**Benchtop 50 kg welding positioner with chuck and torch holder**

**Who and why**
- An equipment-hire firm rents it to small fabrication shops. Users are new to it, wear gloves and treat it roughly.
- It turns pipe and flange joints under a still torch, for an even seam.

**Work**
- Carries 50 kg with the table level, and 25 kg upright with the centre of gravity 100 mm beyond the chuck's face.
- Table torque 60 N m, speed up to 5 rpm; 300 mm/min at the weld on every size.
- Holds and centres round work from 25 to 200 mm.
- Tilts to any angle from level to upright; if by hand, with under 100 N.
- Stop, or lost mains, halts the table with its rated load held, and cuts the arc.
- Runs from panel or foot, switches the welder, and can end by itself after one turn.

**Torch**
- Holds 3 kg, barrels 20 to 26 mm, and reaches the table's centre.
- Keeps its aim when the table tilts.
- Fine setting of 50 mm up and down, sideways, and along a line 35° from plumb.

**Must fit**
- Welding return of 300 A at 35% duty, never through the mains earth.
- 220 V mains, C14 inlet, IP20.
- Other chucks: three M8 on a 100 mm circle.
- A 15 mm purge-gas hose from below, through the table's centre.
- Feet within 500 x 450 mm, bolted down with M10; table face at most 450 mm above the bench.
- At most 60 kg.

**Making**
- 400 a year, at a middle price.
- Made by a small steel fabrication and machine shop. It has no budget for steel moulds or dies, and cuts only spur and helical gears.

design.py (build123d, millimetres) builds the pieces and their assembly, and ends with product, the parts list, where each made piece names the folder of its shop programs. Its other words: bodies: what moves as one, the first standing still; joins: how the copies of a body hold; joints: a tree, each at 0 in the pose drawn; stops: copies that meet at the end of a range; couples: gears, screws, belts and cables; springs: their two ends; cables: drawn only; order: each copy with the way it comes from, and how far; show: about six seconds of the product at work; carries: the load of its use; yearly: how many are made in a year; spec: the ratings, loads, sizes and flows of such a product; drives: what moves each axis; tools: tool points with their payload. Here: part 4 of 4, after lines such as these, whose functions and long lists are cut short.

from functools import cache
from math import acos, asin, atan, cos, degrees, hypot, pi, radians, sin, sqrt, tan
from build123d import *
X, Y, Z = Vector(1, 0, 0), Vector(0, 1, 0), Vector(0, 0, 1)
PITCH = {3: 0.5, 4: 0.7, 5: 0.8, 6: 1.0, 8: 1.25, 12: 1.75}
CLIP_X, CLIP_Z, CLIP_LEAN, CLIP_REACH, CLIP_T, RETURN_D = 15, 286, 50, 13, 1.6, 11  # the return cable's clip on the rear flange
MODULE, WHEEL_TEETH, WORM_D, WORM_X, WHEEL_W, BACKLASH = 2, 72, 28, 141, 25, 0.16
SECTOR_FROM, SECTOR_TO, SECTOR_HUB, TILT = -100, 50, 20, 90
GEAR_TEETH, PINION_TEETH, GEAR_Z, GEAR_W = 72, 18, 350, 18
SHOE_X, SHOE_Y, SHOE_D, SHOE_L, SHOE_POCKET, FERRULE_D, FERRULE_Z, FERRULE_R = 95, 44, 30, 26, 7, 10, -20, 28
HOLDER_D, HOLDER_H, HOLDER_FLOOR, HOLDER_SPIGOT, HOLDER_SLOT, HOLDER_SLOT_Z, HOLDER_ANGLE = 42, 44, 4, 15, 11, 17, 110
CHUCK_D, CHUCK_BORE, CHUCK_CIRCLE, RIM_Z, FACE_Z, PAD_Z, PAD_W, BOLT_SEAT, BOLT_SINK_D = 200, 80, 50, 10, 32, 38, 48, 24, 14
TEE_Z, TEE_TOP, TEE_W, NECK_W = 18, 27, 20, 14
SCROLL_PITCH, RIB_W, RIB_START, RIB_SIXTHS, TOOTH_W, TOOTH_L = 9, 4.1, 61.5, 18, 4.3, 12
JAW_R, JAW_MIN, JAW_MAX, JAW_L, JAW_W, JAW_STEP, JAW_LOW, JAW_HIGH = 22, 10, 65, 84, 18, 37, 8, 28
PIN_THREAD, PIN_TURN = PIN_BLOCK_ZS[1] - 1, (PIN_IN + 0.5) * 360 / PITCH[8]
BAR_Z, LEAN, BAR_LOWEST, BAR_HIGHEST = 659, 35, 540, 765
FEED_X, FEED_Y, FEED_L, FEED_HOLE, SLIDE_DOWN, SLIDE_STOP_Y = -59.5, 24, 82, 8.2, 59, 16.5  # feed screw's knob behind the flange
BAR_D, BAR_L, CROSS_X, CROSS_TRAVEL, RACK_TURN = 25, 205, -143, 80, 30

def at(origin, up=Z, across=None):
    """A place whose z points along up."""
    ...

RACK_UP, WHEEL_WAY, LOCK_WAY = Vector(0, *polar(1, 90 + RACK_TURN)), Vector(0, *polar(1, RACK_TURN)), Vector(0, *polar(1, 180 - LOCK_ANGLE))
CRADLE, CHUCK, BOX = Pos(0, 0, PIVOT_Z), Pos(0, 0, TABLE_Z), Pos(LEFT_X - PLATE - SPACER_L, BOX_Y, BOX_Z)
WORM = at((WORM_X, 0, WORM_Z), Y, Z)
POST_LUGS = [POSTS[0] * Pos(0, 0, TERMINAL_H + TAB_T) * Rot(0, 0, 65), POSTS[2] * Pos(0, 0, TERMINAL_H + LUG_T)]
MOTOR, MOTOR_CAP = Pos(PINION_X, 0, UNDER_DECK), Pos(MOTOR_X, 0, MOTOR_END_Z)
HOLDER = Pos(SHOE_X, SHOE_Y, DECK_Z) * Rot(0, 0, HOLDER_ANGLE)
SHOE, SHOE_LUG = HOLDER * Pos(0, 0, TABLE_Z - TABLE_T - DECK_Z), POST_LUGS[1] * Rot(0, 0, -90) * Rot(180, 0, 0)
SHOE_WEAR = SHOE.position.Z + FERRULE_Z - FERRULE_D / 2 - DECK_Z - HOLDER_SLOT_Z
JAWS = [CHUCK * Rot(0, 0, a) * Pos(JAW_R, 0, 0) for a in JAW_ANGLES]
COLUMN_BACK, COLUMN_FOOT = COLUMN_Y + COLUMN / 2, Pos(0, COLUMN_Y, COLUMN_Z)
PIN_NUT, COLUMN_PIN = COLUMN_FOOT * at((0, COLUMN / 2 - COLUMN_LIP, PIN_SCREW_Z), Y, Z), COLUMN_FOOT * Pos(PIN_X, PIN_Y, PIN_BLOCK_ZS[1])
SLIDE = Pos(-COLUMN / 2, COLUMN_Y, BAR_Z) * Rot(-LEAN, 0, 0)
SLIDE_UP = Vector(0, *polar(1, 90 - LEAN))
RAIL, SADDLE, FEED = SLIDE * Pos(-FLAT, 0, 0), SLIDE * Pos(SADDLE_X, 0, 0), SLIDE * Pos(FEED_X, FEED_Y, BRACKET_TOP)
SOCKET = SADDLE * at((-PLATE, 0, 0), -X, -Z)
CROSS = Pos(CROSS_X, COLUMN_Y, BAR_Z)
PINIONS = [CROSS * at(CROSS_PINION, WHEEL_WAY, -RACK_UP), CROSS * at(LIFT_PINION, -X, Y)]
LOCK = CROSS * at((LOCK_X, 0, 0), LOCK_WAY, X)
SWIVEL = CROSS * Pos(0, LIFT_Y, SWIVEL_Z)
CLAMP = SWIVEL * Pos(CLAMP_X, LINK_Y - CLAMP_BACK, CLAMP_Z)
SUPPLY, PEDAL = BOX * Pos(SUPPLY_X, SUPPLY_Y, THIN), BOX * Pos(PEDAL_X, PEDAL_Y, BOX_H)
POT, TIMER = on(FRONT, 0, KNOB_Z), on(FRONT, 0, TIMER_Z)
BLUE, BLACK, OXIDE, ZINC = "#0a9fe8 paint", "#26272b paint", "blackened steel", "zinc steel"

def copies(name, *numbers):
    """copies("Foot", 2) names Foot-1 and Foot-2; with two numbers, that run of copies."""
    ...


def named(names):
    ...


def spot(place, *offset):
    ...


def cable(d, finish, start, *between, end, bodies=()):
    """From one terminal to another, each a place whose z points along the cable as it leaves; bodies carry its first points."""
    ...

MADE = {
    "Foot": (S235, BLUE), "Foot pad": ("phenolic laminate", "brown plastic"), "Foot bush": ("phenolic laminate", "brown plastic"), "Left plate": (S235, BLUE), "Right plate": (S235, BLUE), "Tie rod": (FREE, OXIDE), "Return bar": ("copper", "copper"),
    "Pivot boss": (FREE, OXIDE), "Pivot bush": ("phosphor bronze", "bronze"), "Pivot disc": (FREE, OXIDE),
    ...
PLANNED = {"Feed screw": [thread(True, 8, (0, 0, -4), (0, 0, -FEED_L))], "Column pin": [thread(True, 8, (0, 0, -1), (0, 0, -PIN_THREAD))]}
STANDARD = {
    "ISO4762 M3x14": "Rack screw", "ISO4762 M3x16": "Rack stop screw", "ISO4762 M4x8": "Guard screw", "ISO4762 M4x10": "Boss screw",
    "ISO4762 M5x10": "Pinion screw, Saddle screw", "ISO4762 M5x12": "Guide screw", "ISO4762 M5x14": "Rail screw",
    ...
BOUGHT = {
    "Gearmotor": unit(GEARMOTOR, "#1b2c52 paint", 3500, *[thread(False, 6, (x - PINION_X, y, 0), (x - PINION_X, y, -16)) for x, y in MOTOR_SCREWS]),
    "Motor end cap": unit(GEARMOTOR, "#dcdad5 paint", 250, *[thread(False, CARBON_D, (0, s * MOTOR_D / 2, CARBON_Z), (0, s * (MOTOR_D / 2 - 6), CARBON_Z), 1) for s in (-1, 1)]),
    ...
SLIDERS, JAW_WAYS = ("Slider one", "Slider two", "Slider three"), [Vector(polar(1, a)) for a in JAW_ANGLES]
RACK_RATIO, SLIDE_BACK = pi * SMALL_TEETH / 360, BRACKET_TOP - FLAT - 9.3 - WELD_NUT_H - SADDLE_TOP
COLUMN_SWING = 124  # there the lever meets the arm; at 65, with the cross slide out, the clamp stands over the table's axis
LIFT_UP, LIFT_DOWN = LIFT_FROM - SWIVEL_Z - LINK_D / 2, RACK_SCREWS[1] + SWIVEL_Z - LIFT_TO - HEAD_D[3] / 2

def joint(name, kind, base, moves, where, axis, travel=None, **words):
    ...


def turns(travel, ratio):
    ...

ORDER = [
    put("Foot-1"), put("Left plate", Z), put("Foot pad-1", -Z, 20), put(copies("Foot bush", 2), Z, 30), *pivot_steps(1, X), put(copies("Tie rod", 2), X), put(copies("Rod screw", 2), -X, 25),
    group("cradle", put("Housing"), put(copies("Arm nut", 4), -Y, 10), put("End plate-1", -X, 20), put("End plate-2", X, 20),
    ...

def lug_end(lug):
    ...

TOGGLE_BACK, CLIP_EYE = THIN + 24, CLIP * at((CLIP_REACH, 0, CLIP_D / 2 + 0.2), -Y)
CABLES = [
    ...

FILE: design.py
    # The brush's braid: both its ends ride on the housing, so tilting doesn't pull on the brush.
    cable(FERRULE_D, "black rubber", SHOE * at((FERRULE_R, 0, FERRULE_Z), X), (62, 94, 365), (10, 99, 352), (-30, 100, 330), end=lug_end(SHOE_LUG), bodies=["shoe", *["cradle"] * 4]),
    # The tilt loop, 245 long from the arm's post to the clip: it spans 200 with the table level and 230 upright, stays over 100 from the tilt axis (the sector reaches 74), and 20 short of the crank.
    cable(RETURN_D, "black rubber", lug_end(POST_LUGS[1]), (42, 114, 268), (74, 114, 304), (110, 112, 333), (150, 109, 331), end=CLIP_EYE, bodies=["cradle"]),
    cable(RETURN_D, "black rubber", CLIP_EYE * Rot(180, 0, 0), (211, 106, 260), end=lug_end(POST_LUGS[0]))]

TILT_MOMENT = 107  # N m with the table upright: its rating there of 25 kg, 100 off the jaw pads, with housing, chuck, torch stand and torch
product = {
    "name": "50 kg welding positioner with lever chuck and torch holder",
    "yearly": 400,
    "pieces": {
        **{name: {"folder": name.lower().replace(" ", "_"), "material": material, "finish": finish, **({"threads": PLANNED[name]} if name in PLANNED else {})} for name, (material, finish) in MADE.items()},
        **{name: {"bought": size, **({"finish": OXIDE} if size.startswith(("ISO4762", "ISO10642", "ISO7380")) else {})} for size, names in STANDARD.items() for name in names.split(", ")},
        **BOUGHT},
    "bodies": {
        "frame": named("Foot-1, Foot-2, Left plate, Right plate"),
        "worm": named("Worm, Crank spacer, Crank, Crank grip, Crank washer, Crank screw"),
        "cradle": named("Housing, Pan, Left stub, Right stub, Sector key, Sector, Sector spacer, Bearing tube, Spindle seal, Gearmotor, Motor end cap, Motor brake, Guard, "
                        "Shoe holder, Holder nut, Shoe spring, Shoe lug, Return post-3, Post screw-3, Post lug-2, Lug screw-2, Arm plate, Arm tube, Column plate")
        + [c for name, n in {"End plate": 2, "Pan screw": 4, "Stub screw": 8, "Pivot disc": 2, "Disc washer": 2, "Spring washer": 2, "Disc screw": 2, "Tube screw": 4, "Bearing cup": 2, "Carbon cap": 2, "Motor screw": 4, "Guard tab": 2, "Guard washer": 2, "Guard screw": 2,
                             "Arm nut": 4, "Arm screw": 4}.items() for c in copies(name, n)],
        "shoe": named("Return shoe"),
        "motor output": named("Gearmotor shaft, Pinion key, Pinion, Pinion washer, Pinion screw"),
        "table": named("Spindle, Gear key, Gear, Table, Chuck body, Retainer") + copies("Bearing cone", 2) + copies("Lock nut", 2) + copies("Table screw", 4) + copies("Retainer screw", 3) + copies("Chuck bolt", 3),
        "scroll": named("Scroll") + copies("Lever", 2) + copies("Lever screw", 4),
        **{f"jaw {k}": named([s, f"Jaw-{k}"]) + copies("Jaw screw", 2 * k - 1, 2 * k) for k, s in enumerate(SLIDERS, 1)},
        "column": named("Column, Column lever, Height stop, Height stop screw, Pin block, Pin nut, Pin block screw"),
        "column pin": named("Column pin"),
        "bracket": named("Slide bracket, Bracket cheek, Rail, Slide stop") + copies("Stop washer", 2) + copies("Bracket nut", 2) + copies("Bracket screw", 2) + copies("Rail screw", 3),
        "feed screw": named("Feed screw, Feed nut"),
        "carriage": named("Carriage, Saddle, Saddle nut, Socket") + copies("Carriage wiper", 2) + copies("Wiper screw", 4) + copies("Saddle screw", 4) + copies("Socket screw", 2),
        "cross bar": named("Cross bar"),
        "cross block": named("Cross block, Guide screw, Sleeve-1, Sleeve-2, Lift wing screw"),
        "handwheel": named("Rack pinion-1, Handwheel, Handwheel screw"),
        "lock lever": named("Lock screw, Lock handle"),
        "lift knob": named("Rack pinion-2, Lift knob, Knob screw"),
        "lift rod": named("Lift rod, Lift rack, Rack screw, Rack stop screw, Swivel head, Friction washer, Swivel washer, Swivel wing screw"),
        "link": named("Link, Stem wing screw"),
        "torch clamp": named("Stem, Stem pin, Clamp base, Clamp jaw, Hinge pin, Liner-1, Liner-2, Clamp wing screw"),  # the jaw swings open once its screw is out
        "speed knob": named("Potentiometer shaft, Speed knob, Knob cap"),
        "pedal": named("Pedal tread")},
    "joins": [[*named([a, b]), how] for how, pairs in {
        "weld": [("Foot-1", "Left plate"), ("Foot-2", "Right plate"), ("Stop base", "Right plate"), ("End plate-1", "Housing"), ("End plate-2", "Housing"), ("Guard tab-1", "Guard"), ("Guard tab-2", "Guard"),
                 ("Arm tube", "Arm plate"), ("Arm tube", "Column plate"), ("Bracket cheek", "Slide bracket"),  # MIG fillets
                 ("Socket", "Saddle"),  # a TIG fillet of 2 round the spigot's end, under the saddle's back face; the screws' seats stay flat
                 *[(c, "Housing") for c in copies("Arm nut", 4)], ("Saddle nut", "Saddle")],  # projection welds
        "press": [("Pivot bush-1", "Pivot boss-1"), ("Pivot bush-2", "Pivot boss-2"), ("Worm bush-1", "Worm block"), ("Worm bush-2", "Thrust block"), ("Worm bush-3", "Thrust block"),
                  ("Stop pin", "Stop base"), ("Stop pin", "Right plate"), *zip(copies("Block dowel", 3), ("Worm block", "Thrust block", "Thrust block")),
                  *[(c, "Bearing tube") for c in (*copies("Bearing cup", 2), "Spindle seal")],
                  *[(c, "Case") for c in copies("Standoff", 4)], *zip(copies("Earth stud", 6), ["Case"] * 3 + ["Cover", "Front panel", "Rear panel"]),  # self-clinching
                  ("Hinge pin", "Clamp base"), ("Stem pin", "Clamp base"), ("Stem pin", "Stem"), ("Speed knob", "Potentiometer shaft")],
        "clamp": [("Timer clip", "Timer")],
        "glue": [("Sleeve-1", "Cross block"), ("Sleeve-2", "Cross block"), ("Swivel head", "Lift rod"),  # retaining compound
                 ("Liner-1", "Clamp base"), ("Liner-2", "Clamp jaw"), ("Foot pad-1", "Foot-1"), ("Foot pad-2", "Foot-2"), *zip(copies("Foot bush", 4), ["Foot-1"] * 2 + ["Foot-2"] * 2)],  # epoxy
        "rests": [("Pedal base", "Cover")]}.items() for a, b in pairs],
    "joints": [
        joint("tilt crank", "hinge", "frame", "worm", spot(WORM), -Y, (0, TILT * WHEEL_TEETH)),
        joint("tilt", "hinge", "frame", "cradle", spot(CRADLE), X, (0, TILT), holds_by=named("Worm, Sector")),
        joint("table", "hinge", "cradle", "table", spot(CHUCK), Z),
        joint("motor output", "hinge", "cradle", "motor output", spot(MOTOR), Z),
        joint("scroll", "hinge", "table", "scroll", spot(CHUCK), -Z, turns((JAW_MIN - JAW_R, JAW_MAX - JAW_R), SCROLL_PITCH / 360)),
        *[joint(f"jaw {k}", "slide", "table", f"jaw {k}", spot(p, JAW_L / 2, 0, TEE_TOP), way, (JAW_MIN - JAW_R, JAW_MAX - JAW_R), comes_out=True) for k, (p, way) in enumerate(zip(JAWS, JAW_WAYS), 1)],
        joint("shoe", "slide", "cradle", "shoe", spot(SHOE, 0, 0, -SHOE_L / 2), Z, (-SHOE_WEAR, 0)),
        joint("column swing", "hinge", "cradle", "column", spot(COLUMN_FOOT), Z, (-COLUMN_SWING, COLUMN_SWING), holds_by=named("Column, Column plate"), after={"column pin": PIN_TURN}),
        joint("column pin", "screw", "column", "column pin", spot(COLUMN_PIN), Z, (0, PIN_TURN), pitch=PITCH[8]),
        joint("height", "slide", "column", "bracket", spot(SLIDE), Z, (BAR_LOWEST - BAR_Z, BAR_HIGHEST - BAR_Z), holds_by=named("Bracket cheek, Column"), comes_out=True),  # with its two levers eased
        joint("feed screw", "hinge", "bracket", "feed screw", spot(FEED), SLIDE_UP, turns((-SLIDE_BACK, SLIDE_DOWN), PITCH[8] / 360)),
        joint("torch slide", "slide", "bracket", "carriage", spot(RAIL), -SLIDE_UP, (-SLIDE_BACK, SLIDE_DOWN), holds_by=named("Feed screw, Saddle nut")),
        joint("bar roll", "hinge", "carriage", "cross bar", spot(SOCKET), X, holds_by=named("Socket screw-1, Cross bar"), after={"cross lock": 30, "handwheel": CROSS_TRAVEL / RACK_RATIO}),
        joint("cross", "slide", "cross bar", "cross block", spot(CROSS), -X, (0, CROSS_TRAVEL), holds_by=named("Lock screw, Cross bar")),
        joint("handwheel", "hinge", "cross block", "handwheel", spot(PINIONS[0]), -WHEEL_WAY, turns((0, CROSS_TRAVEL), RACK_RATIO), after={"cross lock": 30}, holds_by=named("Lock screw, Cross bar")),
        joint("cross lock", "screw", "cross block", "lock lever", spot(LOCK), LOCK_WAY, (0, 95.5), pitch=PITCH[8]),
        joint("lift", "slide", "cross block", "lift rod", spot(SWIVEL), -Z, (-LIFT_UP, LIFT_DOWN), holds_by=named("Cross block, Lift rod")),
        joint("lift knob", "hinge", "cross block", "lift knob", spot(PINIONS[1]), -X, turns((-LIFT_UP, LIFT_DOWN), RACK_RATIO), holds_by=named("Cross block, Lift rod")),
        joint("torch pitch", "hinge", "lift rod", "link", spot(SWIVEL), X, holds_by=named("Link, Friction washer"), travel=(-9, 195)),
        joint("torch roll", "hinge", "link", "torch clamp", spot(CLAMP), Y, holds_by=named("Link, Stem")),
        joint("speed", "hinge", "frame", "speed knob", spot(POT), Y, (-150, 150)),
        joint("pedal", "hinge", "frame", "pedal", spot(PEDAL, 0, 98, 18), X, (0, 5), holds_by="hand")],  # the switch's own spring lifts the tread
    "stops": [
        *[{"joint": "tilt", "at": a, "between": named("Sector, Stop pin")} for a in (0, TILT)],
        {"joint": "shoe", "at": -SHOE_WEAR, "between": named("Return shoe, Shoe holder")}, {"joint": "shoe", "at": 0, "between": named("Return shoe, Table")},
        {"joint": "height", "at": BAR_LOWEST - BAR_Z, "between": named("Bracket nut-2, Height stop")},
        {"joint": "torch slide", "at": -SLIDE_BACK, "between": named("Saddle nut, Feed nut")}, {"joint": "torch slide", "at": SLIDE_DOWN, "between": named("Carriage wiper-1, Slide stop")},
        *[{"joint": "cross", "at": a, "between": named("Guide screw, Cross bar")} for a in (0, CROSS_TRAVEL)],
        {"joint": "lift", "at": -LIFT_UP, "between": named("Swivel head, Cross block")}, {"joint": "lift", "at": LIFT_DOWN, "between": named("Rack stop screw, Cross block")}],
    "couples": [
        {"follows": "tilt", "drive": "tilt crank", "ratio": 1 / WHEEL_TEETH, "between": named("Sector, Worm")},
        {"follows": "motor output", "drive": "table", "ratio": -GEAR_TEETH / PINION_TEETH, "between": named("Pinion, Gear")},
        *[{"follows": f"jaw {k}", "drive": "scroll", "ratio": SCROLL_PITCH / 360, "between": named([s, "Scroll"])} for k, s in enumerate(SLIDERS, 1)],
        {"follows": "torch slide", "drive": "feed screw", "ratio": PITCH[8] / 360, "between": named("Saddle nut, Feed screw")},
        {"follows": "cross", "drive": "handwheel", "ratio": RACK_RATIO, "between": named("Cross bar, Rack pinion-1")},
        {"follows": "lift", "drive": "lift knob", "ratio": RACK_RATIO, "between": named("Lift rack, Rack pinion-2")}],
    "springs": [{"copy": "Shoe spring-1", "from": ["cradle", list(spot(HOLDER, 0, 0, HOLDER_FLOOR))], "to": ["shoe", list(spot(SHOE, 0, 0, SHOE_POCKET - SHOE_L))]}],
    "drives": [{"joint": "table", "by": named("Gearmotor, Gearmotor shaft"), "rated": 60, "peak": 76, "speed": 30, "brake": True}],  # 90:1 and 4:1; 2.8 A gives 60 N m, and the board's 3.45 A limit holds the gearhead to its 20 N m
    "tools": [{"on": "Chuck body-1", "at": list(spot(CHUCK, 0, 0, PAD_Z)), "payload_kg": 50}, {"on": "Clamp base-1", "at": list(spot(CLAMP)), "payload_kg": 3}],
    "cables": CABLES,
    "order": ORDER,
    "show": [{"move": {"scroll": 360}, "seconds": 1}, {"move": {"tilt crank": 55 * WHEEL_TEETH, "column pin": PIN_TURN}, "seconds": 1.5},
             {"move": {"column swing": 60, "cross lock": 30, "feed screw": 45 * 360 / PITCH[8], "torch roll": 70}, "seconds": 1},
             {"move": {"handwheel": 200, "lift knob": 450, "torch pitch": 20, "speed": 90, "pedal": 5}, "seconds": 1}, {"move": {"table": 360}, "seconds": 3, "steady": True}],
    "carries": [{"on": ["Chuck body-1"], "newtons": 490}],
    "spec": {"grams": 44000,
             "volts": 220, "watts": 156, "ip": 20,
             "mates": [["Table-1", "PCD 100"]],
             "work": [{"drive": "tilt crank", "by": "hand", "out": "tilt", "travel": TILT, "newtons": TILT_MOMENT * 1000}],
             "loads": [{"joint": "tilt", "newton_metres": TILT_MOMENT}, {"joint": "tilt crank", "newtons": 150}, {"on": "Clamp base-1", "newtons": 30, "way": [0, 0, -1], "at": list(spot(CLAMP))}]},
}
